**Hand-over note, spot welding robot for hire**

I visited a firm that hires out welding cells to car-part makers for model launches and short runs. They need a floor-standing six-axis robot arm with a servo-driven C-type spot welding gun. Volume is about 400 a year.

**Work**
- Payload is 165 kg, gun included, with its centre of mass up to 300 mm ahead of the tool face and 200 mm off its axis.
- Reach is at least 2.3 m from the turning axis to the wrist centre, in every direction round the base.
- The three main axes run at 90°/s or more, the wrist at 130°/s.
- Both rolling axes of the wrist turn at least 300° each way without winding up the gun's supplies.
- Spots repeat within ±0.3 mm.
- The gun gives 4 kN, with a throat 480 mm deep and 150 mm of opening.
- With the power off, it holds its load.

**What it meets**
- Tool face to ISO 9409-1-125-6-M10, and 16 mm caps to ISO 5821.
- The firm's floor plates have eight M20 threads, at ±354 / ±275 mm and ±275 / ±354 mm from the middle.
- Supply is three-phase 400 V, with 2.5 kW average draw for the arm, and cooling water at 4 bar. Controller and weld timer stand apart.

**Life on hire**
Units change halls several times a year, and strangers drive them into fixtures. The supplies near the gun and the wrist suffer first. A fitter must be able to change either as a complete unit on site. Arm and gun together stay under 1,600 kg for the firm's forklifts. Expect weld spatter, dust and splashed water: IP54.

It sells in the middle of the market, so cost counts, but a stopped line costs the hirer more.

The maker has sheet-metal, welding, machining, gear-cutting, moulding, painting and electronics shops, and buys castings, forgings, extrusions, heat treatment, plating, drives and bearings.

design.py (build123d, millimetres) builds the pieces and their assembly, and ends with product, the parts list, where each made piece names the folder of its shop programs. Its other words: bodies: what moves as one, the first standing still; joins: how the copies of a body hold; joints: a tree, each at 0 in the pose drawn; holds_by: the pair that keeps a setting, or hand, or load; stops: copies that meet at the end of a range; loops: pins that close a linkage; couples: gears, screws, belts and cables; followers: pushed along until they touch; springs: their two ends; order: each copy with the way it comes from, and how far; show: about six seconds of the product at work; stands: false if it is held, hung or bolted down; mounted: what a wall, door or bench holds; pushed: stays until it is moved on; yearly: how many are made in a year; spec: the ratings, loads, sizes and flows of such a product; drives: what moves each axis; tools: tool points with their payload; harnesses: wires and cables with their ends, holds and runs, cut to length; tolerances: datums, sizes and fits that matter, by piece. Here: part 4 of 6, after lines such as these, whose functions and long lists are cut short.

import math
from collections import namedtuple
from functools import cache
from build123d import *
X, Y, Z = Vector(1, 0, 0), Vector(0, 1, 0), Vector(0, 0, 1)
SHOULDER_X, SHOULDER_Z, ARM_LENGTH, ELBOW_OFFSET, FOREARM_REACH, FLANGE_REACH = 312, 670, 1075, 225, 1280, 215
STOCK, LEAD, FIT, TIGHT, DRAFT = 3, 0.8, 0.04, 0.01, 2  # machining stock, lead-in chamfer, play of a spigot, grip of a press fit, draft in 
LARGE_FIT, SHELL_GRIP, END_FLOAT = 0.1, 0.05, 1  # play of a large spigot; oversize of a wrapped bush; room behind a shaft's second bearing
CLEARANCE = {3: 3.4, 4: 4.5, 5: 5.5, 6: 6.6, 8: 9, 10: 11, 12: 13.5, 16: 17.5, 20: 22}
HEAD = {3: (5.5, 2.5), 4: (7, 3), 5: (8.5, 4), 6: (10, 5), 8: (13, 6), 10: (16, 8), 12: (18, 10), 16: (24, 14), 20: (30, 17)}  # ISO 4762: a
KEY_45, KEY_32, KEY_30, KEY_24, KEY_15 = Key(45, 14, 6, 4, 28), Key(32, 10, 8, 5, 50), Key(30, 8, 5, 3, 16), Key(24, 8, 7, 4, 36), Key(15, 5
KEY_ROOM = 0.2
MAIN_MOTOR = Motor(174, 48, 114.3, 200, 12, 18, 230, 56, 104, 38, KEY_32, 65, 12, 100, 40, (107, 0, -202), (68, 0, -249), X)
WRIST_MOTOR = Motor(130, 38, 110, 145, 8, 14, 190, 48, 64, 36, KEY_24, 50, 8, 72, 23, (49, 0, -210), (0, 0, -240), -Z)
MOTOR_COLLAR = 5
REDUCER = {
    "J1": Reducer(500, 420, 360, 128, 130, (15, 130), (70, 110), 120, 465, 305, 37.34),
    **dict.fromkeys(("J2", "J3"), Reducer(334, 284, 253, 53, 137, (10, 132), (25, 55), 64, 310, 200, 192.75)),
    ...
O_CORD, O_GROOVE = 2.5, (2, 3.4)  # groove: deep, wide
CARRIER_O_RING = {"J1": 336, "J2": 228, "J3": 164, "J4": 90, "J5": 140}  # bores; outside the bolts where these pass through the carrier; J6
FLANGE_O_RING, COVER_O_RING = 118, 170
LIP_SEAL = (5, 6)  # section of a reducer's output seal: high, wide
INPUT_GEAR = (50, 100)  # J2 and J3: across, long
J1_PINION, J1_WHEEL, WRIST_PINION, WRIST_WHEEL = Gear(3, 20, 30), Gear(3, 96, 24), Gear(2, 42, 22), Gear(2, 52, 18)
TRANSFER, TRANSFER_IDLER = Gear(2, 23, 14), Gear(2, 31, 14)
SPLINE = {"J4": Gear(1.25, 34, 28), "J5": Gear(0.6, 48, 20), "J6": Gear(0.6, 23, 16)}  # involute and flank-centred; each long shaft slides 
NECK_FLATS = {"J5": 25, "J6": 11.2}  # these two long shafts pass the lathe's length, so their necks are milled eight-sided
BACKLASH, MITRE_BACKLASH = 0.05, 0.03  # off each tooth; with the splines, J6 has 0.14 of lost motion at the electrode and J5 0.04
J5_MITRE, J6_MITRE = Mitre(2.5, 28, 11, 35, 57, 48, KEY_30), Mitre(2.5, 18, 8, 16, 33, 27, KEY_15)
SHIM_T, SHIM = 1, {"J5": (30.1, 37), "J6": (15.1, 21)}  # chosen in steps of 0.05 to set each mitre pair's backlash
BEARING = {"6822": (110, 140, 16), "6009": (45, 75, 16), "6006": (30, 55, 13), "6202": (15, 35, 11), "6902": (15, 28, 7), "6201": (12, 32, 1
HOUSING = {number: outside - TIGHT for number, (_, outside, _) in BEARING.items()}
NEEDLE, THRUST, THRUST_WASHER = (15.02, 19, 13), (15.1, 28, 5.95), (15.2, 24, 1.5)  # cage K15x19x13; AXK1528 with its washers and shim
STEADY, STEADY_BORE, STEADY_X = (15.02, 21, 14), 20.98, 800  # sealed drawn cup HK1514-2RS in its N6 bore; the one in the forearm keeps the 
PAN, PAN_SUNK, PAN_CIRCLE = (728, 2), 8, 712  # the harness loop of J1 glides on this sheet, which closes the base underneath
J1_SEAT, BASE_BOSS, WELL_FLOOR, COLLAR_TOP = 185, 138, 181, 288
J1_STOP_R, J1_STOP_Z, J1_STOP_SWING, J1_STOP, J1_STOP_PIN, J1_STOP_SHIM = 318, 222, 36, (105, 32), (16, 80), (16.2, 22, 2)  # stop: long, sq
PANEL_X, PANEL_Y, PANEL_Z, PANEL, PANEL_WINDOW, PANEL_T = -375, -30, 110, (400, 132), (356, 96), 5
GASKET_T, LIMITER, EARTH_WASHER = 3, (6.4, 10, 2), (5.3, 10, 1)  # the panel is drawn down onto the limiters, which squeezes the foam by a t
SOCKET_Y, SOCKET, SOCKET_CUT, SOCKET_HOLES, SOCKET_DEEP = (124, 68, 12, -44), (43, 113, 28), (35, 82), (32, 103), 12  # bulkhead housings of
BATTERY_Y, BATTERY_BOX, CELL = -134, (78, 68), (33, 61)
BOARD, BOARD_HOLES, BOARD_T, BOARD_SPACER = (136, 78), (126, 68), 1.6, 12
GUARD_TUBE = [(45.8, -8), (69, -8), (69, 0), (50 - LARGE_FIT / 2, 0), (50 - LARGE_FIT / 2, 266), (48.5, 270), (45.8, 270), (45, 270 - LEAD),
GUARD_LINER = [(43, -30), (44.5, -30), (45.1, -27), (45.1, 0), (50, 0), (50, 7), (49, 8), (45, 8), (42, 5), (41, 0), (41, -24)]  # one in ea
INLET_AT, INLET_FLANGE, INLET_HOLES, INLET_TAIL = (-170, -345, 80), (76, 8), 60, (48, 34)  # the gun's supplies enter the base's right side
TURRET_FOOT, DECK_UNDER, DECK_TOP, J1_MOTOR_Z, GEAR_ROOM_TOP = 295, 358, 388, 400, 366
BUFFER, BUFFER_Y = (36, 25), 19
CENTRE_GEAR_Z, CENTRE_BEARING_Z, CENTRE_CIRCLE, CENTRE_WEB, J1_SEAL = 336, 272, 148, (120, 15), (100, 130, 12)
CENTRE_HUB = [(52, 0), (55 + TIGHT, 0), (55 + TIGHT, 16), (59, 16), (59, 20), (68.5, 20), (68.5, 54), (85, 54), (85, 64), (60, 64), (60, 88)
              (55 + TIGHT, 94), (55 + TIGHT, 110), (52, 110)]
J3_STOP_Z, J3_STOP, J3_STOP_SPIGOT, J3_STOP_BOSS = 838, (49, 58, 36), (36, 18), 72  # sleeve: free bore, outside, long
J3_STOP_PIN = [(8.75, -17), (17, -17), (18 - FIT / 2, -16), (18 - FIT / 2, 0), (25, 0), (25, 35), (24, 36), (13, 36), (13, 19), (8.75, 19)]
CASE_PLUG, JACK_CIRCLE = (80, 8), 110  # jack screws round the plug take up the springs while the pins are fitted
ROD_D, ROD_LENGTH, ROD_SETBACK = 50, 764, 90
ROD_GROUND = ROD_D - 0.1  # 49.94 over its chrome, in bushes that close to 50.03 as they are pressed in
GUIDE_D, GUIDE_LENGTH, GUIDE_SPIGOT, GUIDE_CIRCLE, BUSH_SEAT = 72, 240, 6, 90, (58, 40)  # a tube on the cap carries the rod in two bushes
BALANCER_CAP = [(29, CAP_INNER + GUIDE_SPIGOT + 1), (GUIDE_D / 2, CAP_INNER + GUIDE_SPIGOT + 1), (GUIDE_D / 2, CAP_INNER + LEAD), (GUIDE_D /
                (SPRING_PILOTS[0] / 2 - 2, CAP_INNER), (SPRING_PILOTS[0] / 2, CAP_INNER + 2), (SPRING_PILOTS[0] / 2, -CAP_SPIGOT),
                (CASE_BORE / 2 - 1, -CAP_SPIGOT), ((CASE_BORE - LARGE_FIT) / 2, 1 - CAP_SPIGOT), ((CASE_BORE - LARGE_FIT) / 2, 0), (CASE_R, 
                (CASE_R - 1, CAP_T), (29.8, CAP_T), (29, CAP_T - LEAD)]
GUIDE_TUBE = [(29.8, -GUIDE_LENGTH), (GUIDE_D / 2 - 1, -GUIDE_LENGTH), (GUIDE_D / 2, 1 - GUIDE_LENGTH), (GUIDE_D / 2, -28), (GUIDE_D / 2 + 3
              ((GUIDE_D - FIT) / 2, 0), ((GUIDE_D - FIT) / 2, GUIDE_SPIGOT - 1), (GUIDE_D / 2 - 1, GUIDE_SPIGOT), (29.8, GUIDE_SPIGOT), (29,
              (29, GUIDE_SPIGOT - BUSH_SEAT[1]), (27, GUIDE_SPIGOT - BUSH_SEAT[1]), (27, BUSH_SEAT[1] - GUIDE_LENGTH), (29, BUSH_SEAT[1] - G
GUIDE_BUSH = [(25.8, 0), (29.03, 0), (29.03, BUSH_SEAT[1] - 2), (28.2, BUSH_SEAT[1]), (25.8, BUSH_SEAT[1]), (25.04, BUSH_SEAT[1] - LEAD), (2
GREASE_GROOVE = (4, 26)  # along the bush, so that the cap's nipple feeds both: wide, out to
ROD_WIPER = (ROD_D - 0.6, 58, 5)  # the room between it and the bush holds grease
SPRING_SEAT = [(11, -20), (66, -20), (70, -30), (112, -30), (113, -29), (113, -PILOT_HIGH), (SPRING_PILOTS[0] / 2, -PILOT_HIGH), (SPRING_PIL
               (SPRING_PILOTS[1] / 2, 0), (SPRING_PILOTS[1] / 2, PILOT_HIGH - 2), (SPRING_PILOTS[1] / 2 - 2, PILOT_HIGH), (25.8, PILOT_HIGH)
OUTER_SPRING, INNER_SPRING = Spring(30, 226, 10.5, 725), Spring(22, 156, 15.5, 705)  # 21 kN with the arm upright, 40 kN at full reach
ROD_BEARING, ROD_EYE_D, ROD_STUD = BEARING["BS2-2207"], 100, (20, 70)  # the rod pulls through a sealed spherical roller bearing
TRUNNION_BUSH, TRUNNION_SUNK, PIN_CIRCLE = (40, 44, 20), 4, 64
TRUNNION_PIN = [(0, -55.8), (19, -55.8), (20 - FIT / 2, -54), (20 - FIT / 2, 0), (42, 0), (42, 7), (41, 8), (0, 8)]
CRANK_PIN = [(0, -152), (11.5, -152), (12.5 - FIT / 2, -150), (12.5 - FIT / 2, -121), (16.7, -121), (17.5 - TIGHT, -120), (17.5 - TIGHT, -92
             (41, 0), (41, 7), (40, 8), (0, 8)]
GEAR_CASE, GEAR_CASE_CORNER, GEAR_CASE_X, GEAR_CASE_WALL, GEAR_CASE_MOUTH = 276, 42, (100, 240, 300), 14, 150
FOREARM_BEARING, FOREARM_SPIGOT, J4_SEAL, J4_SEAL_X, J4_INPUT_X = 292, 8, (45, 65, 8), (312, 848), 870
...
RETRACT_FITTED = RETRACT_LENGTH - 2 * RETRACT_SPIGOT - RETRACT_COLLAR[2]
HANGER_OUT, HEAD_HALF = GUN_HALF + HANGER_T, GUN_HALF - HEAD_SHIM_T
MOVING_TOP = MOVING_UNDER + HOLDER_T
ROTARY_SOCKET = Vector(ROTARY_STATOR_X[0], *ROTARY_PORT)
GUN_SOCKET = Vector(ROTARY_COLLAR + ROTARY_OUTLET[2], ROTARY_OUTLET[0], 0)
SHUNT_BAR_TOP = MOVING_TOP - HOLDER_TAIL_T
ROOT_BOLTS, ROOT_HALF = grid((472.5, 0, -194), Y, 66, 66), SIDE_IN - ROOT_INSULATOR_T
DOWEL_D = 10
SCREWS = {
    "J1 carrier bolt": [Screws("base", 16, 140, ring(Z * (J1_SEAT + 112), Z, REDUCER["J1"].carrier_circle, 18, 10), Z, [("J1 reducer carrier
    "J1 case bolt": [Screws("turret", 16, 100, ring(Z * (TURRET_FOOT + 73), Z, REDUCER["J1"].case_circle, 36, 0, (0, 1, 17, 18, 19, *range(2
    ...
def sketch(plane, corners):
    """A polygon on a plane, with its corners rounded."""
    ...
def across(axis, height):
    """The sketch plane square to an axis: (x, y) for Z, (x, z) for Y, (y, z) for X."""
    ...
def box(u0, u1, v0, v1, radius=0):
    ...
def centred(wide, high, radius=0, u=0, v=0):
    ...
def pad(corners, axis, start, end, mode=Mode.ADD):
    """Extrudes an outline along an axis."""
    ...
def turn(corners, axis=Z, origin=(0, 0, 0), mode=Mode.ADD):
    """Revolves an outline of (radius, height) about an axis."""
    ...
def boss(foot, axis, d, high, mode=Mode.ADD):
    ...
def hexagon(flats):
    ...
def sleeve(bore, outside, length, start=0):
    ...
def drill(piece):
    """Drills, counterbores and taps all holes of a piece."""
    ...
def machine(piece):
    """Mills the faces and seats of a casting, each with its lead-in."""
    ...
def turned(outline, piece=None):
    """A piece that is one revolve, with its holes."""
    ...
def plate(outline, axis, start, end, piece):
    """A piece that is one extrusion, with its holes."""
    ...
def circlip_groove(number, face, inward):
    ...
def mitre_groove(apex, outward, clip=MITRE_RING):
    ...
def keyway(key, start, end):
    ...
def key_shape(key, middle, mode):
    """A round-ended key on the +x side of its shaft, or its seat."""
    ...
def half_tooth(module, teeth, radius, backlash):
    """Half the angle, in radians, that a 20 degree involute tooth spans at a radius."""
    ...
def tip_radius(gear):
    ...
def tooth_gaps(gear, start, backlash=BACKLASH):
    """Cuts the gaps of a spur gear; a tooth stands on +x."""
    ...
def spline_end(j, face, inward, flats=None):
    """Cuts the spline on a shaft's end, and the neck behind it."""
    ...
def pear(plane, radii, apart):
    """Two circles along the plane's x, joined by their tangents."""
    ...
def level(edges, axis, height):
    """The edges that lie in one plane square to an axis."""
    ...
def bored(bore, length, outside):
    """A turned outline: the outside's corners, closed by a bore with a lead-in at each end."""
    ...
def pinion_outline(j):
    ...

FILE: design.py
def wheel_outline(j):
    t, tip, width = TRAIN[j], tip_radius(WRIST_WHEEL), WRIST_WHEEL.width
    hub, length = t.hub[0] / 2, t.hub[1]
    nose, long = WHEEL_NOSE[j]
    outline = bored(t.key.shaft, length, [(tip, 0), (tip, width), (hub, width), (hub, length - long), (nose, length - long), (nose, length)])
    if j in WHEEL_BEARING:
        seat, deep = HOUSING[WHEEL_BEARING[j]] / 2, BEARING_SUNK[j] + BEARING[WHEEL_BEARING[j]][2]
        outline = [(seat + LEAD, 0), *outline[1:-1], (t.key.shaft / 2, deep), (seat, deep), (seat, LEAD)]
    return outline


def shaft_steps(t):
    """The outside of a shaft as (across, from, to): ground to a sliding fit, but for its seats."""
    over = {0: -FIT}
    for start, end, size in t.seats:
        over |= {start: size, end: -FIT}
    marks = [*over, round(t.end - t.start, 2)]
    return [(t.key.shaft + over[start], start, end) for start, end in zip(marks, marks[1:])]


def shaft_outline(t, coned=True):
    (r, _), *steps, (_, length) = [(d / 2, z) for d, *ends in shaft_steps(t) for z in ends]
    deep, long = SHAFT_LEAD
    end = [(r - deep, 0), (r, long)] if coned else [(r, 0)]
    return [(t.bore / 2, 0), *end, *steps, *[(u, length - z) for u, z in end[::-1]], (t.bore / 2, length)]


def j5_wrist_shaft_outline():
    """Its nose is the outer race of the needle cage; its tail holds a drawn cup."""
    _, *outside, (bore, length) = shaft_outline(WRIST_SHAFT["J5"])
    race, seat, floor = NEEDLE[1] / 2 + TIGHT, STEADY_BORE / 2, length - NEEDLE[2] - KEY_ROOM
    return [(seat + 0.5, 0), *outside, (race + 0.5, length), (race, length - 0.5), (race, floor), (bore, floor), (bore, STEADY[2]), (seat, STEADY[2]), (seat, 0.5)]


def spline_hole(j):
    """The corners of the broached spline; the shaft's tooth stands on +x."""
    m, z, _ = SPLINE[j]
    radii = [m * (z / 2 + k) for k in ((-1, -0.5, 0, 0.4, 0.8, 1.2) if z < 20 else (-1, 0, 1.2))]
    return [tuple(toward(Z, 360 * k / z + side * math.degrees(half_tooth(m, z, r, 0))) * r)[:2] for k in range(z) for side in (-1, 1) for r in radii[::-side]]


def coupling_outline(j):
    """Its wide mouth finds the long shaft when the wrist is put on."""
    (outside, length), r, mouth = COUPLING[j], COUPLING_DRILL[j] / 2, TRAIN[j].key.shaft / 2 + 1
    return [(mouth, 0), (outside / 2 - 1, 0), (outside / 2, 1), (outside / 2, length), (r, length), (r, mouth - r)]


CENTRE_GEAR = bored(*CENTRE_WEB, [(tip_radius(J1_WHEEL), 0), (tip_radius(J1_WHEEL), J1_WHEEL.width), (128, J1_WHEEL.width), (122, CENTRE_WEB[1])])
JOURNAL, MITRE_SEAT, IDLER_SEAT = (KEY_15.shaft + TIGHT) / 2, (KEY_15.shaft - FIT) / 2, HOUSING["6201"] / 2
TRANSFER_SHAFT = [(0, J6_MITRE.dish), (6.5, J6_MITRE.dish), (MITRE_SEAT, J6_MITRE.dish + 0.6), (MITRE_SEAT, J6_MITRE.back), (JOURNAL, J6_MITRE.back), (JOURNAL, -GEAR_FLOOR), (10.5, -GEAR_FLOOR),
                  (10.5, -TRANSFER_Y), (tip_radius(TRANSFER), -TRANSFER_Y), (tip_radius(TRANSFER), TRANSFER.width - TRANSFER_Y), (0, TRANSFER.width - TRANSFER_Y)]
IDLER_GEAR = [(14, 0), (tip_radius(TRANSFER_IDLER), 0), (tip_radius(TRANSFER_IDLER), TRANSFER_IDLER.width), (IDLER_HUB[0] / 2, TRANSFER_IDLER.width), (IDLER_HUB[0] / 2, IDLER_HUB[1]),
              (IDLER_SEAT + LEAD, IDLER_HUB[1]), (IDLER_SEAT, IDLER_HUB[1] - LEAD), (IDLER_SEAT, IDLER_LIP), (14, IDLER_LIP)]


def pinion(j):
    gear = J1_PINION if j == "J1" else WRIST_PINION
    with BuildPart() as part:
        turn(pinion_outline(j))
        tooth_gaps(gear, PINION_LENGTH[j] - gear.width)
        keyway(MOTOR[j].key, 0, PINION_LENGTH[j])
    return part.part


def wheel(j):
    with BuildPart() as part:
        turn(wheel_outline(j))
        tooth_gaps(WRIST_WHEEL, 0)
        keyway(TRAIN[j].key, 0, TRAIN[j].hub[1])
        if j in WHEEL_BEARING:
            circlip_groove(WHEEL_BEARING[j], 0, 1)
        drill(f"{j} wheel")
    return part.part


def shaft(j):
    t = TRAIN[j]
    with BuildPart() as part:
        turn(shaft_outline(t, coned=j not in NECK_FLATS))
        if t.ring:
            turn(sleeve(t.ring.bore, t.ring.outside, t.ring.thick, t.ring.at), mode=Mode.SUBTRACT)
        for middle in t.keys:
            key_shape(t.key, middle, Mode.SUBTRACT)
        spline_end(j, t.end - t.start, -1, NECK_FLATS.get(j))
        if j == "J5":
            drill("J5 shaft")
    return part.part


def wrist_shaft(j, outline):
    with BuildPart() as part:
        turn(outline)
        key_shape(WRIST_SHAFT[j].key, *WRIST_SHAFT[j].keys, Mode.SUBTRACT)
        spline_end(j, 0, 1)
        if j == "J6":
            mitre_groove(FOREARM_REACH - WRIST_SHAFT[j].start, -1)
    return part.part


def coupling(j):
    with BuildPart() as part:
        turn(coupling_outline(j))
        pad(spline_hole(j), Z, 0, COUPLING[j][1], Mode.SUBTRACT)
    return part.part


def make_j1_pinion():
    return pinion("J1")


def make_j4_pinion():
    return pinion("J4")


def make_j5_pinion():
    return pinion("J5")


def make_j6_pinion():
    return pinion("J6")


def make_j4_wheel():
    return wheel("J4")


def make_j5_wheel():
    return wheel("J5")


def make_j6_wheel():
    return wheel("J6")


def make_j4_shaft():
    return shaft("J4")


def make_j5_shaft():
    return shaft("J5")


def make_j6_shaft():
    return shaft("J6")


def make_j5_wrist_shaft():
    return wrist_shaft("J5", j5_wrist_shaft_outline())


def make_j6_wrist_shaft():
    return wrist_shaft("J6", shaft_outline(WRIST_SHAFT["J6"]))


def make_j5_coupling():
    return coupling("J5")


def make_j6_coupling():
    return coupling("J6")


def make_centre_gear():
    with BuildPart() as gear:
        turn(CENTRE_GEAR)
        tooth_gaps(J1_WHEEL, 0)
        drill("Centre gear")
    return gear.part


def make_transfer_shaft():
    with BuildPart() as gear:
        turn(TRANSFER_SHAFT)
        mitre_groove(0, 1)
        tooth_gaps(TRANSFER, -TRANSFER_Y)
        key_shape(KEY_15, J6_MITRE_KEY, Mode.SUBTRACT)
    return gear.part


def make_idler_gear():
    with BuildPart() as gear:
        turn(IDLER_GEAR)
        tooth_gaps(TRANSFER_IDLER, 0)
        circlip_groove("6201", IDLER_HUB[1], -1)
    return gear.part


# ================================================================ turned pieces
def make_guard_tube():
    return turned(GUARD_TUBE, "Guard tube")


def make_guard_tube_liner():
    return turned(GUARD_LINER)


def make_balancer_cap():
    return turned(BALANCER_CAP, "Balancer cap")


def make_guide_tube():
    return turned(GUIDE_TUBE, "Guide tube")


def make_guide_bush():
    wide, out = GREASE_GROOVE
    with BuildPart() as bush:
        turn(GUIDE_BUSH)
        pad(box(0, out, -wide / 2, wide / 2), Z, 0, BUSH_SEAT[1], Mode.SUBTRACT)
    return bush.part


def make_j3_stop_pin():
    return turned(J3_STOP_PIN)


def make_spring_seat():
    return turned(SPRING_SEAT)


def make_balancer_rod():
    return turned(sleeve(0, ROD_GROUND, ROD_LENGTH), "Balancer rod")


def make_outer_spring():
    return turned(sleeve(OUTER_SPRING.outer - 2 * OUTER_SPRING.wire, OUTER_SPRING.outer, SPRING_FITTED["Outer spring"]))


def make_inner_spring():
    return turned(sleeve(INNER_SPRING.outer - 2 * INNER_SPRING.wire, INNER_SPRING.outer, SPRING_FITTED["Inner spring"]))


def make_retract_spring():
    return turned(sleeve(RETRACT_SPRING.outer - 2 * RETRACT_SPRING.wire, RETRACT_SPRING.outer, RETRACT_FITTED))

def make_retract_tube():
    outside = RETRACT_TUBE[1]
    with BuildPart() as half:
        turn(sleeve(*RETRACT_TUBE, RETRACT_LENGTH))
        pad(box(-outside, outside, RETRACT_SEAM / 2, outside), Z, 0, RETRACT_LENGTH, Mode.INTERSECT)
        drill("Retract tube")
    return half.part


def make_trunnion_pin():
    return turned(TRUNNION_PIN, "Trunnion pin")


def make_crank_pin():
    return turned(CRANK_PIN, "Crank pin")


def make_cross_shaft_housing():
    return turned(CROSS_HOUSING, "Cross shaft housing")


def make_idler_pin():
    wide, long, _ = IDLER_FOOT
    with BuildPart() as pin:
        turn(IDLER_PIN)
        pad(centred(wide, 2 * long), Z, IDLER_PIN[0][1], IDLER_PIN[-1][1], Mode.INTERSECT)
        drill("Idler pin")
    return pin.part


def make_inner_spacer():
    return turned(INNER_SPACER)


def make_bearing_spacer():
    return turned(BEARING_SPACER)


def make_j5_cover():
    return turned(J5_COVER, "J5 cover")


def make_tool_flange():
    return turned(TOOL_FLANGE, "Tool flange")


def make_insulating_disc():
    return turned(INSULATING_DISC, "Insulating disc")


def make_electrode_shank():
    flats, start, end = SHANK_FLATS
    with BuildPart() as shank:
        turn(SHANK)
        for side in (1, -1):
            pad(centred(30, 10, 0, 0, side * (flats / 2 + 5)), Z, start, end, Mode.SUBTRACT)
    return shank.part


# ================================================================ sheet pieces and the board
def make_base_pan():
    return turned(box(0, PAN[0] / 2, 0, PAN[1]), "Base pan")


def make_connector_panel():
    with BuildPart() as panel:
        pad(centred(*PANEL, 8), Z, 0, PANEL_T)
        for y in SOCKET_Y:
            pad(centred(*SOCKET_CUT, 2, y - PANEL_Y), Z, 0, PANEL_T, Mode.SUBTRACT)
        boss(X * (BATTERY_Y - PANEL_Y), Z, 18, PANEL_T, Mode.SUBTRACT)
        drill("Connector panel")
    return panel.part


def make_panel_gasket():
    with BuildPart() as gasket:
        pad(centred(*PANEL, 8), Z, 0, GASKET_T)
        pad(centred(*PANEL_WINDOW, 8), Z, 0, GASKET_T, Mode.SUBTRACT)
        drill("Panel gasket")
    return gasket.part


TIE_HOLES, TIE_HOLE_D = ring(Z * (BRACKET[2] - 28), X, 26, 4), 10


def make_cable_bracket():
    wide, foot, high = BRACKET
    t = BRACKET_T
    with BuildPart() as bracket:
        pad([(0, 0, 2 * t), (foot, 0), (foot, t), (t, t, t), (t, high), (0, high)], Y, -wide / 2, wide / 2)
        for p in TIE_HOLES:
            boss(p, X, TIE_HOLE_D, t, Mode.SUBTRACT)
        drill("Cable bracket")
    return bracket.part


def axis_bracket_outline(bottom):
    """Its upright, and the arm that reaches over the guard tube: (y, z)."""
    wide, _, deep = AXIS_BRACKET
    tip, top = -AXIS_BRACKET_Y - TRUNK_CLAMP.wide / 2 - 2, AXIS_CLAMP_Z - DECK_TOP + deep / 2
    return [(-wide / 2, bottom), (wide / 2, bottom), (wide / 2, top, 20), (tip, top, 6), (tip, top - deep, 6), (-wide / 2, top - deep, 25)]


def make_axis_bracket():
    foot, t, r = AXIS_BRACKET[1], AXIS_BRACKET_T, AXIS_BRACKET_BEND
    with BuildPart() as bracket:
        pad([(0, 0, r + t), (foot, 0), (foot, t), (t, t, r), (t, 200), (0, 200)], Y, -200, 200)
        pad(axis_bracket_outline(0), X, 0, foot, Mode.INTERSECT)
        drill("Axis bracket")
    return bracket.part


def make_conduit_bracket():
    return plate(CONDUIT_BRACKET, Z, 0, CONDUIT_BRACKET_T, "Conduit bracket")


def make_manifold_upright():
    return plate(UPRIGHT, Z, 0, UPRIGHT_T, "Manifold upright")


def make_zero_plate():
    long, wide, thick = ZERO_PLATE
    corners = centred(long, wide, 3)
    return plate([*corners[:2], (long / 2, -3), (long / 2 - 6, 0), (long / 2, 3), *corners[2:]], Z, 0, thick, "Zero plate")  # the notch is J4's zero mark


def make_gear_cover():
    with BuildPart() as cover:
        extrude(pear(Plane.XY, CHEEK_R, LAYSHAFT_X), amount=COVER_T, dir=Z)
        drill("Gear cover")
    return cover.part


def make_encoder_board():
    return plate(centred(*BOARD), Z, 0, BOARD_T, "Encoder board")


# ================================================================ milled pieces
def make_j1_stop():
    long, square = J1_STOP
    with BuildPart() as stop:
        with BuildSketch(Plane(X * long / 2)):
            SlotCenterToCenter(long, square)
        extrude(amount=square / 2, both=True)
        drill("J1 stop")
    return stop.part


def make_rod_end():
    with BuildPart() as eye:
        with BuildSketch() as outline:
            Circle(ROD_EYE_D / 2)
            Rectangle(ROD_SETBACK, ROD_D, align=(Align.MAX, Align.CENTER))
            fillet(outline.vertices().group_by(Axis.X)[1], 30)
        extrude(amount=ROD_BEARING[2])
        machine("Rod end")
        drill("Rod end")
    return eye.part


def make_gun_flange():
    _, neck, front = GUN_FLANGE_X
    with BuildPart() as flange:
        boss(Z * GUN_FLANGE_FOOT, Z, GUN_FLANGE_D, neck - 2 - GUN_FLANGE_FOOT)
        pad(centred(2 * HEAD_HALF, HANGER_HIGH, 6), Z, neck - 2, front)
        chamfer(level(flange.edges(), Z, front), GUN_FLANGE_LEAD)  # the finished gun slides onto this head
        turn(sleeve(GUN_FLANGE_D, 2 * GUN_FLANGE_D, neck), mode=Mode.SUBTRACT)
        boss(Z * GUN_FLANGE_FOOT, Z, GUN_FLANGE_BORE, front, Mode.SUBTRACT)
        drill("Gun flange")
    return flange.part


def make_torque_stay():
    return plate(TORQUE_STAY, Z, 0, TORQUE_STAY_T, "Torque stay")


def make_hanger_plate():
    with BuildPart() as hanger:
        pad(box(*HANGER_X, -HANGER_HIGH / 2, HANGER_HIGH / 2, 6), Z, 0, HANGER_T)
        pad(box(*HANGER_X, -HANGER_SEAM[0] / 2, HANGER_SEAM[0] / 2), Z, HANGER_T - HANGER_SEAM[1], HANGER_T, Mode.SUBTRACT)
        drill("Hanger plate")
    return hanger.part


def make_head_shim():
    return plate(box(HANGER_X[0], GUN_FLANGE_X[2] - GUN_FLANGE_LEAD, -HANGER_HIGH / 2, HANGER_HIGH / 2, 6), Z, 0, HEAD_SHIM_T, "Head shim")


def make_side_plate():
    return plate(SIDE_PLATE, Z, 0, SIDE_T, "Side plate")


def make_c_arm():
    wide, saw, x, z = NOSE_SLIT
    with BuildPart() as arm:
        pad(C_ARM, Z, 0, C_ARM_T)
        for faced in ((0, (C_ARM_T - ROOT_T) / 2), ((C_ARM_T + ROOT_T) / 2, C_ARM_T)):
            pad([corner[:2] for corner in ROOT_PAD], Z, *faced, Mode.SUBTRACT)
        with BuildSketch(Plane((x + saw / 2, z, C_ARM_T / 2))):
            SlotCenterToCenter(saw, saw)
        extrude(amount=wide / 2, both=True, mode=Mode.SUBTRACT)
        drill("C arm")
    return arm.part


def make_root_block():
    return plate(box(*ROOT_X, *ROOT_Z, 5), Y, ROOT_T / 2, ROOT_HALF - ROOT_SHIM_T, "Root block")


def make_root_insulator():
    return plate(ROOT_PAD, Z, 0, ROOT_INSULATOR_T, "Root insulator")


def make_root_shim():
    return plate(box(*ROOT_X, *ROOT_Z, 5), Z, 0, ROOT_SHIM_T, "Root shim")


def make_fixed_conductor():
    return plate(FIXED_CONDUCTOR, Y, -ROOT_HALF, -ROOT_T / 2, "Fixed conductor")


def make_moving_conductor():
    return plate(MOVING_CONDUCTOR, Y, *SHUNT_Y, "Moving conductor")


def make_shunt_bar():
    t, x, z = SHUNT_BAR_T, SHUNT_X[1], SHUNT_BAR_TOP
    return plate([(SHUNT_BAR_END, z), (x + t, z, SHUNT_BAR_BEND - t / 2), (x + t, SHUNT_TOPS[1]), (x, SHUNT_TOPS[1]), (x, z - t, SHUNT_BAR_BEND + t / 2), (SHUNT_BAR_END, z - t)], Y, *SHUNT_Y, "Shunt bar")


def make_shunt_clamp():
    return plate(centred(SHUNT_Y[1] - SHUNT_Y[0], SHUNT_CLAMP[0], 4), Z, 0, SHUNT_CLAMP[1], "Shunt clamp")


def make_fixed_holder():
    with BuildPart() as holder:
        turn(FIXED_HOLDER)
        pad(HOLDER_SIDE, Y, -HOLDER_D, HOLDER_D, Mode.INTERSECT)
        pad(HOLDER_PLAN, X, -HOLDER_D, HOLDER_D, Mode.INTERSECT)
        drill("Fixed holder")
    return holder.part


def rod_plate(x=ELECTRODE_X):
    return centred(ROD_PLATE[0], ROD_PLATE[0], ROD_PLATE[2], x)


def make_moving_holder():
    with BuildPart() as holder:
        pad(MOVING_TAIL, Z, SHUNT_BAR_TOP, MOVING_TOP)
        pad(rod_plate(), Z, MOVING_UNDER + HOLDER_NECK[1], SHUNT_BAR_TOP)
        boss((ELECTRODE_X, 0, MOVING_UNDER), Z, *HOLDER_NECK)
        drill("Moving holder")
    return holder.part


def make_holder_insulator():
    return plate(centred(ROD_PLATE[0] + 2, ROD_PLATE[0] + 2, ROD_PLATE[2] + 1), Z, 0, INSULATOR_T, "Holder insulator")


def make_water_manifold():
    return plate(box(*MANIFOLD_X, MANIFOLD_Y, HANGER_OUT, 3), Z, *MANIFOLD_Z, "Water manifold")


# ================================================================ bought: motors, reducers, gears, bearings
def octagon(m):
    a, b = m.square / 2, m.square / 2 - m.corner
    return [(a, -b), (a, b), (b, a), (-b, a), (-a, b), (-a, -b), (-b, -a), (b, -a)]


def face_groove(bore, deep):
    """An O-ring's groove in the face z = 0; the ring lies against its outer wall."""
    outer = bore + 2 * O_CORD
    turn(sleeve(outer - 2 * O_GROOVE[1], outer, deep), mode=Mode.SUBTRACT)


def motor_stator(m):
    rear = m.brake - m.length
    with BuildPart() as stator:
        pad(centred(m.square, m.square), Z, -m.flange, 0)
        boss(Z * -m.flange, Z, m.circle + 2 * m.screw + 1, m.flange, Mode.INTERSECT)
        pad(octagon(m), Z, rear, -m.flange)
        turn([(0, 0), ((m.pilot - LARGE_FIT) / 2, 0), ((m.pilot - LARGE_FIT) / 2, 3.2), (m.pilot / 2 - LEAD, 4), (0, 4)])
        face_groove(FLANGE_O_RING, -O_GROOVE[0])
        boss(Z * rear, Z, m.rotor + 2, -rear - m.flange - 6, Mode.SUBTRACT)
        boss(Z * rear, Z, m.key.shaft + 8.1, m.length, Mode.SUBTRACT)
        drill("Main motor stator" if m is MAIN_MOTOR else "Wrist motor stator")
    return stator.part


def motor_rotor(m):
    r, rear = m.key.shaft / 2, m.brake - m.length
    with BuildPart() as rotor:
        turn([(0, -m.length - 12), (10, -m.length - 12), (10, rear - 26), (m.rotor / 2 - 6, rear - 26), (m.rotor / 2 - 6, rear - 20), (10, rear - 20), (10, rear + 6), (m.rotor / 2, rear + 6),
              (m.rotor / 2, -m.flange - 12), (r + 4, -m.flange - 12), (r + 4, MOTOR_COLLAR), (r, MOTOR_COLLAR), (r, m.reach - 1), (r - 1, m.reach), (0, m.reach)])
        key_shape(m.key, (m.reach + MOTOR_COLLAR) / 2, Mode.ADD)
        boss(Z * m.reach, -Z, m.end_screw, 26, Mode.SUBTRACT)
    return rotor.part


def motor_brake(m):
    rear = m.brake - m.length
    with BuildPart() as brake:
        pad(octagon(m), Z, -m.length, rear)
        chamfer(level(brake.edges(), Z, rear) + level(brake.edges(), Z, -m.length), 2)
        boss(m.power, -m.way, m.socket + 3, 24)
        boss(Z * -m.length, Z, 20.1, m.brake, Mode.SUBTRACT)
        boss(Z * (rear - 26.2), Z, m.rotor - 10, 6.4, Mode.SUBTRACT)
    return brake.part


def motor_encoder(m):
    with BuildPart() as encoder:
        turn([(11, -m.length), (m.cap_d / 2, -m.length), (m.cap_d / 2 - 2, -m.length - m.cap, 8), (0, -m.length - m.cap), (0, -m.length - 13), (11, -m.length - 13)])
        boss(m.signal, -m.way, 15, 22)
    return encoder.part


def reducer_case(j):
    r = REDUCER[j]
    bore, body, (start, end), (under, over) = r.carrier / 2 + 0.05, (r.body - LARGE_FIT) / 2, r.case, r.ear
    with BuildPart() as case:
        turn([(bore + LIP_SEAL[0], start), (body - 1, start), (body, start + 1), (body, under), (r.flange / 2, under), (r.flange / 2, over), (body, over), (body, end - 1), (body - 1, end), (bore, end),
              (bore, 0.65 * r.length), (bore - 4, 0.65 * r.length), (bore - 4, 0.4 * r.length), (bore, 0.4 * r.length), (bore, start + LIP_SEAL[1]), (bore + LIP_SEAL[0], start + LIP_SEAL[1])])
        turn(sleeve(r.body - 2 * O_GROOVE[0], r.body + 1, O_GROOVE[1], r.o_ring - O_GROOVE[1] / 2), mode=Mode.SUBTRACT)
        drill(f"{j} reducer case")
    return case.part


def reducer_carrier(j):
    r = REDUCER[j]
    spigot = (r.carrier - LARGE_FIT) / 2
    with BuildPart() as carrier:
        turn([(r.bore / 2, 0), (spigot - 1, 0), (spigot, 1), (spigot, r.case[0]), (r.carrier / 2, r.case[0]), (r.carrier / 2, r.length), (r.bore / 2, r.length)])
        turn(sleeve(r.carrier - 8, r.carrier + 1, 0.25 * r.length + 0.1, 0.4 * r.length - 0.05), mode=Mode.SUBTRACT)  # between the main bearings
        if j in CARRIER_O_RING:
            face_groove(CARRIER_O_RING[j], O_GROOVE[0])
        if j == "J1":
            boss(Z * (CENTRE_BEARING_Z - J1_SEAT), Z, HOUSING["6822"], r.length, Mode.SUBTRACT)
        if j == "J4":
            boss(Z * 19.9, Z, 64.2, 10.2, Mode.SUBTRACT)
        if j == "J5":
            boss(Z * -4, Z, J5_PILOT - FIT, 4)
            boss(Z * -4, Z, J5_MITRE.hub + 6, 20.1, Mode.SUBTRACT)
            boss(Z * 49.9, Z, 41, 30, Mode.SUBTRACT)
        if j == "J6":
            boss(Z * -5, Z, 40 - FIT, 9)
            boss(Z * 52.9, Z, J6_MITRE.hub + 6, 10, Mode.SUBTRACT)
            boss(Z * 8, Z, 27, 14.1, Mode.SUBTRACT)
        drill(f"{j} reducer carrier")
    return carrier.part


def lip_seal(bore, outside, wide, start=0):
    r, rim = bore / 2, outside / 2
    return turned([(r + 1, start), (rim, start), (rim, start + wide), (r + 1.5, start + wide), (r - 0.2, start + 0.7 * wide), (r - 0.2, start + 0.5 * wide)])


def reducer_seal(j):
    r = REDUCER[j]
    return lip_seal(r.carrier, r.carrier + 0.1 + 2 * LIP_SEAL[0], LIP_SEAL[1], r.case[0])


def reducer_input(j):
    with BuildPart() as gear:
        if j == "J1":
            turn(CENTRE_HUB)
            drill("J1 reducer input")
        elif j in MAIN_AXES:
            turn(sleeve(CLEARANCE[12], *INPUT_GEAR))
            boss((0, 0, 0), Z, KEY_32.shaft, 62, Mode.SUBTRACT)
            keyway(KEY_32, 0, 62)
        elif j == "J4":
            turn(J4_INPUT)
            pad(spline_hole(j), Z, 0, SPLINE[j].width + 2 * END_FLOAT, Mode.SUBTRACT)
        elif j == "J5":
            turn([(0, J5_MITRE.dish - 4), (15 - FIT / 2, J5_MITRE.dish - 4), (15 - FIT / 2, J5_MITRE.back), (19, J5_MITRE.back), (19, 61), (15, 61), (15, 95), (19, 95), (19, 112), (0, 112)])
            key_shape(KEY_30, J5_MITRE_KEY, Mode.SUBTRACT)
            mitre_groove(0, 1, J5_MITRE_RING)
        else:
            turn([(0, J6_MITRE.dish), (MITRE_SEAT, J6_MITRE.dish), (MITRE_SEAT, J6_MITRE.back), (11, J6_MITRE.back), (11, 37), (7.5, 37), (7.5, 68), (12, 68), (12, 80), (0, 80)])
            key_shape(KEY_15, J6_MITRE_KEY, Mode.SUBTRACT)
            mitre_groove(0, 1)
    return gear.part


def mitre_gear(g):
    """A straight mitre gear with its cone's apex at the origin and a tooth on +x."""
    cone = g.module * g.teeth / math.sqrt(2)
    small = 1 - g.face / cone

    def on_back_cone(height):
        return (cone + height) / math.sqrt(2), (cone - height) / math.sqrt(2)

    heights = [g.module * k for k in (-1.4, -0.7, -0.35, 0, 0.35, 0.7, 1)]
    widths = [(cone + h) * half_tooth(g.module, g.teeth * math.sqrt(2), cone + h, MITRE_BACKLASH) for h in heights]
    section = [*zip(heights, widths), *((h, -w) for h, w in zip(heights[::-1], widths[::-1]))]
    slant, up = (X + Z).normalized(), (X - Z).normalized()
    with BuildPart() as tooth:
        loft([sketch(Plane(slant * cone * f, x_dir=up, z_dir=slant), [(h * f, w * f) for h, w in section]) for f in (small + 0.004, 0.996)])
    (r, z), (rim_r, rim_z) = on_back_cone(-1.25 * g.module), on_back_cone(-2.2 * g.module)
    with BuildPart() as gear:
        turn([(g.key.shaft / 2, max(g.dish, rim_z * small)), (rim_r * small - 1, max(g.dish, rim_z * small)), (rim_r * small, rim_z * small), (r * small, z * small), (r, z), (rim_r, rim_z), (g.hub / 2, rim_z),
              (g.hub / 2, g.back - SHIM_T), (g.key.shaft / 2, g.back - SHIM_T)])
        with PolarLocations(0, g.teeth):
            add(tooth.part)
        keyway(g.key, 0, g.back)
        if g is J5_MITRE:
            drill("J5 mitre gear")
    return gear.part


def bearing_ring(number, inner):
    """The inner ring carries the balls or rollers, which run in the outer ring's race."""
    bore, outside, wide = BEARING[number]
    gap = 0 if inner else 0.05
    race, ball, seat = bore / 2 + 0.2 * (outside - bore) + gap, 0.14 * (outside - bore) + gap, (bore if inner else outside) / 2
    return turned([(seat, 0), (race, 0), (race, wide / 2 - ball), (race + ball, wide / 2 - ball, 0.9 * ball), (race + ball, wide / 2 + ball, 0.9 * ball), (race, wide / 2 + ball), (race, wide), (seat, wide)])


def o_ring(bore, cord=O_CORD):
    with BuildPart() as part:
        Torus((bore + cord) / 2, cord / 2)
    return part.part


def parallel_key(key):
    with BuildPart() as part:
        key_shape(key, 0, Mode.ADD)
    return part.part


# ================================================================ bought: fasteners and fittings
def cap_screw(name):
    size, length = SCREWS[name][0][1:3]
    r, head, tip = size / 2, HEAD[size][0] / 2, min(0.6, 0.12 * size)
    with BuildPart() as screw:
        turn([(0, -length), (r - tip, -length), (r, tip - length), (r, 0), (head, 0), (head, 0.9 * size), (head - 0.09 * size, size), (0, size)])
        pad(hexagon(HEAD[size][1]), Z, 0.45 * size, size, Mode.SUBTRACT)
    return screw.part


def socketed(outline, key, floor):
    with BuildPart() as part:
        turn(outline)
        pad(hexagon(key), Z, floor, floor + 10, Mode.SUBTRACT)
    return part.part


def nut(size, flats, high):
    with BuildPart() as part:
        pad(hexagon(flats), Z, 0, high)
        boss((0, 0, 0), Z, size, high, Mode.SUBTRACT)
    return part.part


def taper_fitting(outline):
    with BuildPart() as part:
        turn(outline)
        pad(hexagon(11), Z, 1.5, 7)
    return part.part


def flanged(bore, shank, length, head, high):
    """A headed sleeve, fitting or stud: its shank points down from z = 0."""
    return [(bore / 2, -length), (shank / 2, -length), (shank / 2, 0), (head / 2, 0), (head / 2, high), (bore / 2, high)]


def make_dowel():
    """A diamond pin: its head is relieved toward the spigot that centres the joint."""
    r = (DOWEL_D + 2 * TIGHT) / 2
    with BuildPart() as pin:
        turn([(0, 0), (r - 1, 0), (r, 1), (r, 10), (r - FIT / 2, 10), (r - FIT / 2, 19), (r - 1, 20), (0, 20)])
        for s in (1, -1):
            pad([(s * 0.6, -6), (s * 4, 0), (s * 0.6, 6), (s * 6, 6), (s * 6, -6)], Z, 10, 20, Mode.SUBTRACT)
    return pin.part


def dowel_pin(d, length, extractor=0):
    r, tip = d / 2, d / 10
    socket = [(extractor / 2, length), (extractor / 2, length - d), (0, length - d)] if extractor else [(0, length)]
    return turned([(0, 0), (r - tip, 0), (r, tip), (r, length - tip), (r - tip, length), *socket])


def snap_ring(size):
    with BuildPart() as part:
        turn(sleeve(*size[1:]))
        pad(box(0, size.outside, -2, 2), Z, 0, size.thick, Mode.SUBTRACT)
    return part.part


def block_clamp(c, piece):
    with BuildPart() as clamp:
        pad([(-c.wide / 2, 0), (c.wide / 2, 0), (c.wide / 2, c.high, 2), (-c.wide / 2, c.high, 2)], X, -c.long / 2, c.long / 2)
        boss((-c.long / 2, 0, c.high / 2), X, c.bore, c.long, Mode.SUBTRACT)
        drill(piece)
    return clamp.part


def make_dress_guide():
    """A block like the clamp, with a spigot for the tube at one end and a trumpet at the other."""
    r, half, middle = DRESS_GUIDE.bore / 2, DRESS_GUIDE.long / 2, Z * DRESS_GUIDE.high / 2
    mouth, outside, long, bend = DRESS_TRUMPET
    with BuildPart() as guide:
        add(block_clamp(DRESS_GUIDE, "Dress guide"))
        turn(sleeve(DRESS_GUIDE.bore, RETRACT_TUBE[0], RETRACT_SPIGOT, half), X, middle)
        turn(sleeve(DRESS_GUIDE.bore, outside, long, -half - long), X, middle)
        turn([(0, -half - long), (mouth / 2, -half - long), (r, 18 - half - long, bend), (r, half), (r + 2, half + RETRACT_SPIGOT), (0, half + RETRACT_SPIGOT)], X, middle, Mode.SUBTRACT)
        drill("Dress guide")
    return guide.part


def make_swivel_fitting():
    with BuildPart() as part:
        turn(flanged(0, *FITTING[1:4], SWIVEL_MOUTH.Z + 8))
        boss(Z * SWIVEL_MOUTH.Z, X, FITTING.across - 1, SWIVEL_MOUTH.X)
        boss(Z * -FITTING.stud, Z, FITTING.bore + 0.5, SWIVEL_MOUTH.Z + FITTING.stud + 4, Mode.SUBTRACT)
        boss(Z * SWIVEL_MOUTH.Z, X, FITTING.bore, SWIVEL_MOUTH.X, Mode.SUBTRACT)
    return part.part


def make_water_tube():
    """It is shut in between its seat and the cap; its slanted tip keeps the way open."""
    tip, r = CAP_AT + ELECTRODE_CAP[-1][1], WATER_TUBE[1] / 2
    with BuildPart() as tube:
        turn(box(WATER_TUBE[0] / 2, r, -WATER_TUBE_SEAT[1], tip))
        pad([(-r, tip + 0.3), (r + 1, tip + 0.3), (r + 1, tip - 4)], Y, -2 * r, 2 * r, Mode.SUBTRACT)
    return tube.part


def make_root_nut():
    return nut(12, 18, 14.9)

def make_hose_clip():
    r = HOSE_CLIP / 2
    with BuildPart() as clip:
        pad([(-r, 0), (r + 13, 0), (r + 13, 3), (r, 3), (r, 2 * r, r - 1), (-r, 2 * r, r - 1)], X, -6, 6)
        boss((-6, 0, r), X, 2 * FITTING.hose + 0.4, 12, Mode.SUBTRACT)
        drill("Hose clip")
    return clip.part


def panel_socket(piece):
    insert = centred(SOCKET_CUT[0] - 1, SOCKET_CUT[1] - 1, 2)
    with BuildPart() as socket:
        pad(centred(*SOCKET[:2], 4), Z, 0, 6)
        pad(centred(SOCKET_CUT[0] + 6, SOCKET_CUT[1] + 4, 4), Z, 6, SOCKET[2])
        pad(insert, Z, -SOCKET_DEEP, 0)
        pad(insert, Z, 14, SOCKET[2], Mode.SUBTRACT)
        drill(piece)
    return socket.part


def make_battery_box():
    side, deep = BATTERY_BOX
    with BuildPart() as holder:
        pad(centred(side + 26, 56, 5), Z, 0, 6)
        pad(centred(side, side, 10), Z, 0, deep)
        boss((0, 0, 0), -Z, 16, PANEL_T)
        for p in grid(Z * deep, Z, CELL[0] + 3, CELL[0] + 3):
            boss(p, -Z, CELL[0] + 1.4, CELL[1], Mode.SUBTRACT)
        drill("Battery box")
    return holder.part


# ================================================================ bought: the gun's units
def make_rotary_joint_rotor():
    y, square, long = ROTARY_OUTLET
    with BuildPart() as rotor:
        turn(ROTARY_ROTOR, X)
        pad(centred(square, square, 8, y), X, ROTARY_COLLAR, ROTARY_COLLAR + long)
        boss(GUN_SOCKET, -X, PLUG_THREAD[0], PLUG_DEEP, Mode.SUBTRACT)
        drill("Rotary joint rotor")
    return rotor.part


def make_rotary_joint_stator():
    rear, front = ROTARY_STATOR_X
    with BuildPart() as stator:
        boss(X * rear, X, 2 * ROTARY_R, front - rear)
        pad(ROTARY_BRUSH_BOX, X, rear, front)
        boss(X * rear, X, 2 * ROTARY_NECK + 1, front - rear, Mode.SUBTRACT)
        boss(ROTARY_SOCKET, X, PLUG_THREAD[0], PLUG_DEEP, Mode.SUBTRACT)
        drill("Rotary joint stator")
    return stator.part


def make_transformer():
    return plate(centred(2 * GUN_HALF, 2 * TRANSFORMER_HALF, 3), X, *TRANSFORMER_X, "Transformer")


def rounded_box(outline, axis, start, end):
    with BuildPart() as part:
        pad(outline, axis, start, end)
        fillet(level(part.edges(), axis, end), 8)
    return part.part


def housing(h, edge=3):
    with BuildPart() as part:
        pad(box(h.rear, h.front, -h.half, h.half, h.corner), Z, h.under, h.top)
        fillet([*level(part.edges(), Z, h.under), *level(part.edges(), Z, h.top)], edge)
    return part.part


def screw_heads(spots, out):
    for p in spots:
        boss(p, out, HEAD[6][0], 6)
        extrude(sketch(Plane(Vector(p) + out * 3, z_dir=out), hexagon(HEAD[6][1])), amount=3, mode=Mode.SUBTRACT)


@cache
def cylinder_body():
    """Foot, frame and nose, and on them the motor's barrel and the guide's, drawn down by two tie rods."""
    frame, flange, (tie_x, tie_y, tie_d) = CYLINDER_FRAME, CYLINDER_FLANGE, CYLINDER_TIES
    with BuildPart() as cylinder:
        add([housing(h) for h in (CYLINDER_FOOT, frame, CYLINDER_NOSE, flange)])
        boss((ELECTRODE_X, 0, CYLINDER_NOSE.under), -Z, *CYLINDER_GLAND)
        for x, y, d in ((ELECTRODE_X, 0, CYLINDER_BARREL), (CYLINDER_GUIDE[0], 0, CYLINDER_GUIDE[1]), (tie_x, tie_y, tie_d), (tie_x, -tie_y, tie_d)):
            boss((x, y, CYLINDER_NOSE.top - 4), Z, d, flange.under - CYLINDER_NOSE.top + 8)
        boss((ELECTRODE_X, 0, flange.top), Z, CYLINDER_BARREL, CYLINDER_BEARING.under - flange.top)
    return cylinder.part


def make_gun_cylinder():
    frame = CYLINDER_FRAME
    with BuildPart() as cylinder:
        add(cylinder_body())
        screw_heads(grid(((frame.rear + frame.front) / 2, frame.half, (frame.under + frame.top) / 2), Y, 36, 104), Y)
        screw_heads(grid((frame.rear + 20, 0, frame.under), Z, 0, 80), -Z)
        boss((ELECTRODE_X, 0, CYLINDER_NOSE.under - CYLINDER_GLAND[1]), Z, 36.1, 60, Mode.SUBTRACT)
        pad(centred(46.1, 46.1, 6, ELECTRODE_X), Z, 30 - OPENING - FOLLOW_UP, 70 + OVERTRAVEL, Mode.SUBTRACT)  # the nut's guide keeps the rod from turning
        drill("Gun cylinder")
    return cylinder.part


def make_gun_cylinder_cover():
    with BuildPart() as cover:
        loft([sketch(across(Z, z), [(CYLINDER_FRAME.front + 2, -half), (front, -half, 18), (front, half, 18), (CYLINDER_FRAME.front + 2, half)]) for z, front, half in CYLINDER_COVER])
        add(cylinder_body(), mode=Mode.SUBTRACT)
        screw_heads([(CYLINDER_COVER[-2][1] - 1, 0, CYLINDER_COVER[-2][0])], X)  # closes the greasing hole
    return cover.part


def make_gun_cylinder_brake():
    """The bearing housing with the terminal box's foot, and the brake's housing on it."""
    bearing, brake = CYLINDER_BEARING, CYLINDER_BRAKE
    with BuildPart() as head:
        add([housing(bearing), housing(brake)])
        boss((ELECTRODE_X, 0, bearing.top), Z, CYLINDER_BARREL, brake.under - bearing.top)
        pad(box(*CYLINDER_BOX[:2], *CYLINDER_BOX[3:], 20), Y, -CYLINDER_FLANGE.half, -SIDE_IN - CYLINDER_PLINTH)
        screw_heads(grid((brake.rear + 46, brake.half, brake.top - 20), Y, 48, 0), Y)
        screw_heads(grid((ELECTRODE_X, bearing.half, bearing.top - 21), Y, 90, 0), Y)
        screw_heads(grid((brake.front, 0, brake.top - 20), X, 60, 0), X)
    return head.part


def make_gun_cylinder_rod():
    foot = MOVING_TOP + INSULATOR_T
    with BuildPart() as rod:
        pad(rod_plate(), Z, foot, foot + ROD_PLATE[1])
        boss((ELECTRODE_X, 0, foot), Z, 36, 30 - foot)
        pad(centred(46, 46, 6, ELECTRODE_X), Z, 30, 70)
        drill("Gun cylinder rod")
    return rod.part


def make_shunt():
    (rear, front), (fixed, moving), t, z = SHUNT_X, SHUNT_TOPS, SHUNT_T, SHUNT_BOTTOM
    bend = (front - rear) / 2 - 1
    return plate([(rear, fixed), (rear, z, bend), (front, z, bend), (front, moving), (front - t, moving), (front - t, z + t, bend - t), (rear + t, z + t, bend - t), (rear + t, fixed)], Y, *SHUNT_Y, "Shunt")


def make_gun_cylinder_encoder():
    x, radius, high = CYLINDER_CAP
    with BuildPart() as cap:
        turn([(0, 0), (radius, 0), (radius - 8, high, 42), (0, high)], Z, (x, 0, CYLINDER_BRAKE.top))
    return cap.part


# ================================================================ the bought pieces by name
def make_j1_reducer_case():
    return reducer_case("J1")


def make_j1_reducer_seal():
    return reducer_seal("J1")


def make_j2_reducer_case():
    return reducer_case("J2")


def make_j2_reducer_seal():
    return reducer_seal("J2")


def make_j3_reducer_case():
    return reducer_case("J3")


def make_j3_reducer_seal():
    return reducer_seal("J3")


def make_j4_reducer_case():
    return reducer_case("J4")


def make_j4_reducer_seal():
    return reducer_seal("J4")


def make_j5_reducer_case():
    return reducer_case("J5")


def make_j5_reducer_seal():
    return reducer_seal("J5")


def make_j6_reducer_case():
    return reducer_case("J6")


def make_j6_reducer_seal():
    return reducer_seal("J6")


def make_j1_reducer_carrier():
    return reducer_carrier("J1")


def make_j2_reducer_carrier():
    return reducer_carrier("J2")


def make_j3_reducer_carrier():
    return reducer_carrier("J3")


def make_j4_reducer_carrier():
    return reducer_carrier("J4")


def make_j5_reducer_carrier():
    return reducer_carrier("J5")


def make_j6_reducer_carrier():
    return reducer_carrier("J6")


def make_j1_o_ring():
    return o_ring(REDUCER["J1"].body - 2 * O_GROOVE[0])


def make_j2_o_ring():
    return o_ring(REDUCER["J2"].body - 2 * O_GROOVE[0])


def make_j3_o_ring():
    return o_ring(REDUCER["J3"].body - 2 * O_GROOVE[0])


def make_j4_o_ring():
    return o_ring(REDUCER["J4"].body - 2 * O_GROOVE[0])


def make_j5_o_ring():
    return o_ring(REDUCER["J5"].body - 2 * O_GROOVE[0])


def make_j6_o_ring():
    return o_ring(REDUCER["J6"].body - 2 * O_GROOVE[0])


def make_j1_carrier_o_ring():
    return o_ring(CARRIER_O_RING["J1"])


def make_j2_carrier_o_ring():
    return o_ring(CARRIER_O_RING["J2"])


def make_j3_carrier_o_ring():
    return o_ring(CARRIER_O_RING["J3"])


def make_j4_carrier_o_ring():
    return o_ring(CARRIER_O_RING["J4"])


def make_j5_carrier_o_ring():
    return o_ring(CARRIER_O_RING["J5"])


def make_main_motor_stator():
    return motor_stator(MAIN_MOTOR)


def make_main_motor_brake():
    return motor_brake(MAIN_MOTOR)


def make_main_motor_encoder():
    return motor_encoder(MAIN_MOTOR)


def make_wrist_motor_stator():
    return motor_stator(WRIST_MOTOR)


def make_wrist_motor_brake():
    return motor_brake(WRIST_MOTOR)


def make_wrist_motor_encoder():
    return motor_encoder(WRIST_MOTOR)


def make_main_motor_rotor():
    return motor_rotor(MAIN_MOTOR)


def make_wrist_motor_rotor():
    return motor_rotor(WRIST_MOTOR)


def make_flange_o_ring():
    return o_ring(FLANGE_O_RING)


def make_guard_tube_o_ring():
    return o_ring(J1_SEAL[0])


def make_guard_tube_seal():
    return lip_seal(*J1_SEAL)


def make_j1_reducer_input():
    return reducer_input("J1")


def make_centre_bearing_inner():
    return bearing_ring("6822", True)


def make_centre_bearing_outer():
    return bearing_ring("6822", False)


def make_j2_reducer_input():
    return reducer_input("J2")


def make_j3_reducer_input():
    return reducer_input("J3")


def make_large_end_washer():
    return turned(sleeve(*END_WASHER["J1"]))


def make_small_end_washer():
    return turned(sleeve(*END_WASHER["J4"]))


def make_gasket_limiter():
    return turned(sleeve(*LIMITER))


def make_earth_washer():
    return turned(sleeve(*EARTH_WASHER))


def make_bond_washer():
    return turned(sleeve(*BOND_WASHER))


def make_power_socket():
    return panel_socket("Power socket")


def make_signal_socket():
    return panel_socket("Signal socket")


def make_battery_lid():
    return plate(centred(BATTERY_BOX[0], BATTERY_BOX[0], 10), Z, 0, 4, "Battery lid")


def make_backup_cell():
    return turned(sleeve(0, *CELL))


def make_board_spacer():
    return nut(3, 5.5, BOARD_SPACER)


def make_j2_buffer():
    return turned(flanged(0, 8, 12, *BUFFER))


def make_j3_stop_buffer():
    return turned(sleeve(*J3_STOP))


def make_balancer_plug():
    return turned(sleeve(0, *CASE_PLUG))


def make_trunnion_bush():
    return turned(sleeve(TRUNNION_BUSH[0], TRUNNION_BUSH[1] + SHELL_GRIP, TRUNNION_BUSH[2]))


def make_rod_end_stud_thread_lock():
    return turned(sleeve(0, *ROD_STUD, -ROD_STUD[1]))


def make_rod_end_bearing_inner():
    return bearing_ring("BS2-2207", True)


def make_rod_end_bearing_outer():
    return bearing_ring("BS2-2207", False)


def make_rod_wiper():
    return lip_seal(*ROD_WIPER)


def make_j1_stop_pin():
    return dowel_pin(*J1_STOP_PIN)


def make_j1_stop_shim():
    return turned(sleeve(*J1_STOP_SHIM))


def make_j4_snap_ring():
    return snap_ring(TRAIN["J4"].ring)


def make_j4_wheel_circlip():
    return snap_ring(CIRCLIP[WHEEL_BEARING["J4"]])


def make_j5_wheel_circlip():
    return snap_ring(CIRCLIP[WHEEL_BEARING["J5"]])


def make_idler_circlip():
    return snap_ring(CIRCLIP["6201"])


def make_wheel_set_screw_thread_lock():
    return socketed([(0, -6), (1.9, -6), (2.5, -5.4), (2.5, 0), (0, 0)], 2.5, -2.34)


def make_j4_key():
    return parallel_key(TRAIN["J4"].key)


def make_j5_key():
    return parallel_key(TRAIN["J5"].key)


def make_j6_key():
    return parallel_key(TRAIN["J6"].key)


def make_forearm_bearing_inner():
    return bearing_ring("6009", True)


def make_forearm_bearing_outer():
    return bearing_ring("6009", False)


def make_j4_shaft_seal():
    return lip_seal(*J4_SEAL)


def make_j4_reducer_input():
    return reducer_input("J4")


def make_forearm_o_ring():
    return o_ring(GEAR_CASE_MOUTH)


def make_wrist_bearing_inner():
    return bearing_ring("6006", True)


def make_wrist_bearing_outer():
    return bearing_ring("6006", False)


def make_tail_bearing_inner():
    return bearing_ring("6202", True)


def make_tail_bearing_outer():
    return bearing_ring("6202", False)


def make_outboard_bearing_inner():
    return bearing_ring("6902", True)


def make_outboard_bearing_outer():
    return bearing_ring("6902", False)


def make_outboard_cap():
    return turned(sleeve(0, *OUTBOARD_CAP))


def make_j5_snap_ring():
    return snap_ring(J5_MITRE_RING)


def make_mitre_snap_ring():
    return snap_ring(MITRE_RING)


def make_middle_bearing_inner():
    return bearing_ring("6006", True)


def make_middle_bearing_outer():
    return bearing_ring("6006", False)


def make_thrust_bearing():
    return turned(sleeve(*THRUST))


def make_needle_bearing():
    return turned(sleeve(*NEEDLE))


def make_steady_bearing():
    return turned(sleeve(*STEADY))


def make_thrust_washer():
    return turned(sleeve(*THRUST_WASHER))


def make_j5_shim():
    return turned(sleeve(*SHIM["J5"], SHIM_T))


def make_j6_shim():
    return turned(sleeve(*SHIM["J6"], SHIM_T))


def make_j5_mitre_gear():
    return mitre_gear(J5_MITRE)


def make_j6_mitre_gear():
    return mitre_gear(J6_MITRE)


def make_j5_reducer_input():
    return reducer_input("J5")


def make_j6_reducer_input():
    return reducer_input("J6")


def make_wrist_cap():
    return turned(sleeve(0, *WRIST_CAP))


def make_transfer_bearing_inner():
    return bearing_ring("6202", True)


def make_transfer_bearing_outer():
    return bearing_ring("6202", False)


def make_cheek_seal():
    return lip_seal(*CHEEK_SEAL)


def make_idler_bearing_inner():
    return bearing_ring("6201", True)


def make_idler_bearing_outer():
    return bearing_ring("6201", False)


def make_keeper_washer():
    return turned(sleeve(*KEEPER_WASHER))


def make_j5_cover_o_ring():
    return o_ring(COVER_O_RING)


def make_gun_bolt_sleeve():
    return turned(flanged(*GUN_SLEEVE))


def make_transformer_terminal_box():
    return rounded_box(box(*PRIMARY_BOX[:2], -PRIMARY_BOX[2] / 2, PRIMARY_BOX[2] / 2, 12), Z, TRANSFORMER_HALF, TRANSFORMER_HALF + PRIMARY_BOX[3])


def make_gun_cylinder_terminal_box():
    return rounded_box(box(*CYLINDER_BOX[:2], *CYLINDER_BOX[3:], 20), Y, -SIDE_IN - CYLINDER_PLINTH, -SIDE_IN - CYLINDER_BOX[2])


def make_holder_bolt_sleeve():
    return turned(flanged(*HOLDER_SLEEVE))


def make_holder_plug():
    return socketed(sleeve(0, 8, 8, -8), 4, -4)


def make_root_washer():
    return turned(sleeve(*ROOT_WASHER))


def make_root_sleeve():
    return turned(sleeve(ROOT_SLEEVE[0], ROOT_SLEEVE[1] - FIT / 2, ROOT_SLEEVE[2]))


def make_root_collar():
    return turned(sleeve(*ROOT_COLLAR))


def make_gun_bolt_washer():
    return turned(sleeve(*GUN_WASHER))


def make_gun_pin():
    return dowel_pin(GUN_PIN[0] + TIGHT, GUN_PIN[1], 5)


def make_shank_o_ring():
    return o_ring(*SHANK_O_RING)


def make_electrode_cap():
    return turned(ELECTRODE_CAP)


def make_hose_fitting():
    return turned(flanged(*FITTING[:5]))


def make_main_hose_fitting():
    return turned(flanged(*MAIN_FITTING[:5]))


def make_dress_clamp():
    return block_clamp(DRESS_CLAMP, "Dress clamp")


def make_dress_coupler():
    return turned(COUPLER)


def make_angled_dress_coupler():
    along, wide, out = ANGLE_PORT
    with BuildPart() as coupler:
        turn(ANGLE_COUPLER)
        boss(Z * along, -X, wide, out)
    return coupler.part


def make_dress_inlet():
    (side, thick), (tail, long) = INLET_FLANGE, INLET_TAIL
    with BuildPart() as inlet:
        pad(centred(side, side, 6), Z, 0, thick)
        turn([(0, -long), (tail / 2, -long), (tail / 2, 0), (32, 0), (32, 45, 5), (24, 45), (24, 30), (0, 30)])
        drill("Dress inlet")
    return inlet.part


def make_dress_plug():
    return turned(DRESS_PLUG)


def make_retract_collar():
    """Its skirt cups the spring, with a lead-in for the coils, and meets the front guide at the end of the stroke."""
    bore, outside, long = RETRACT_COLLAR
    cup, flare, tip = RETRACT_CUP / 2, (RETRACT_SPRING.outer - RETRACT_SPRING.wire) / 2 - 1, long + RETRACT_FITTED - RETRACT_STROKE
    return turned([(flare, 0), (outside / 2, 0, 2), (outside / 2, tip), (cup + LEAD, tip), (cup, tip - LEAD), (cup, long), (flare, long), (bore / 2, long / 3, 12)])


def make_gun_clamp():
    return block_clamp(GUN_CLAMP, "Gun clamp")


def make_supply_clamp():
    return block_clamp(GUN_CLAMP, "Supply clamp")


def make_axis_clamp():
    return block_clamp(TRUNK_CLAMP, "Axis clamp")
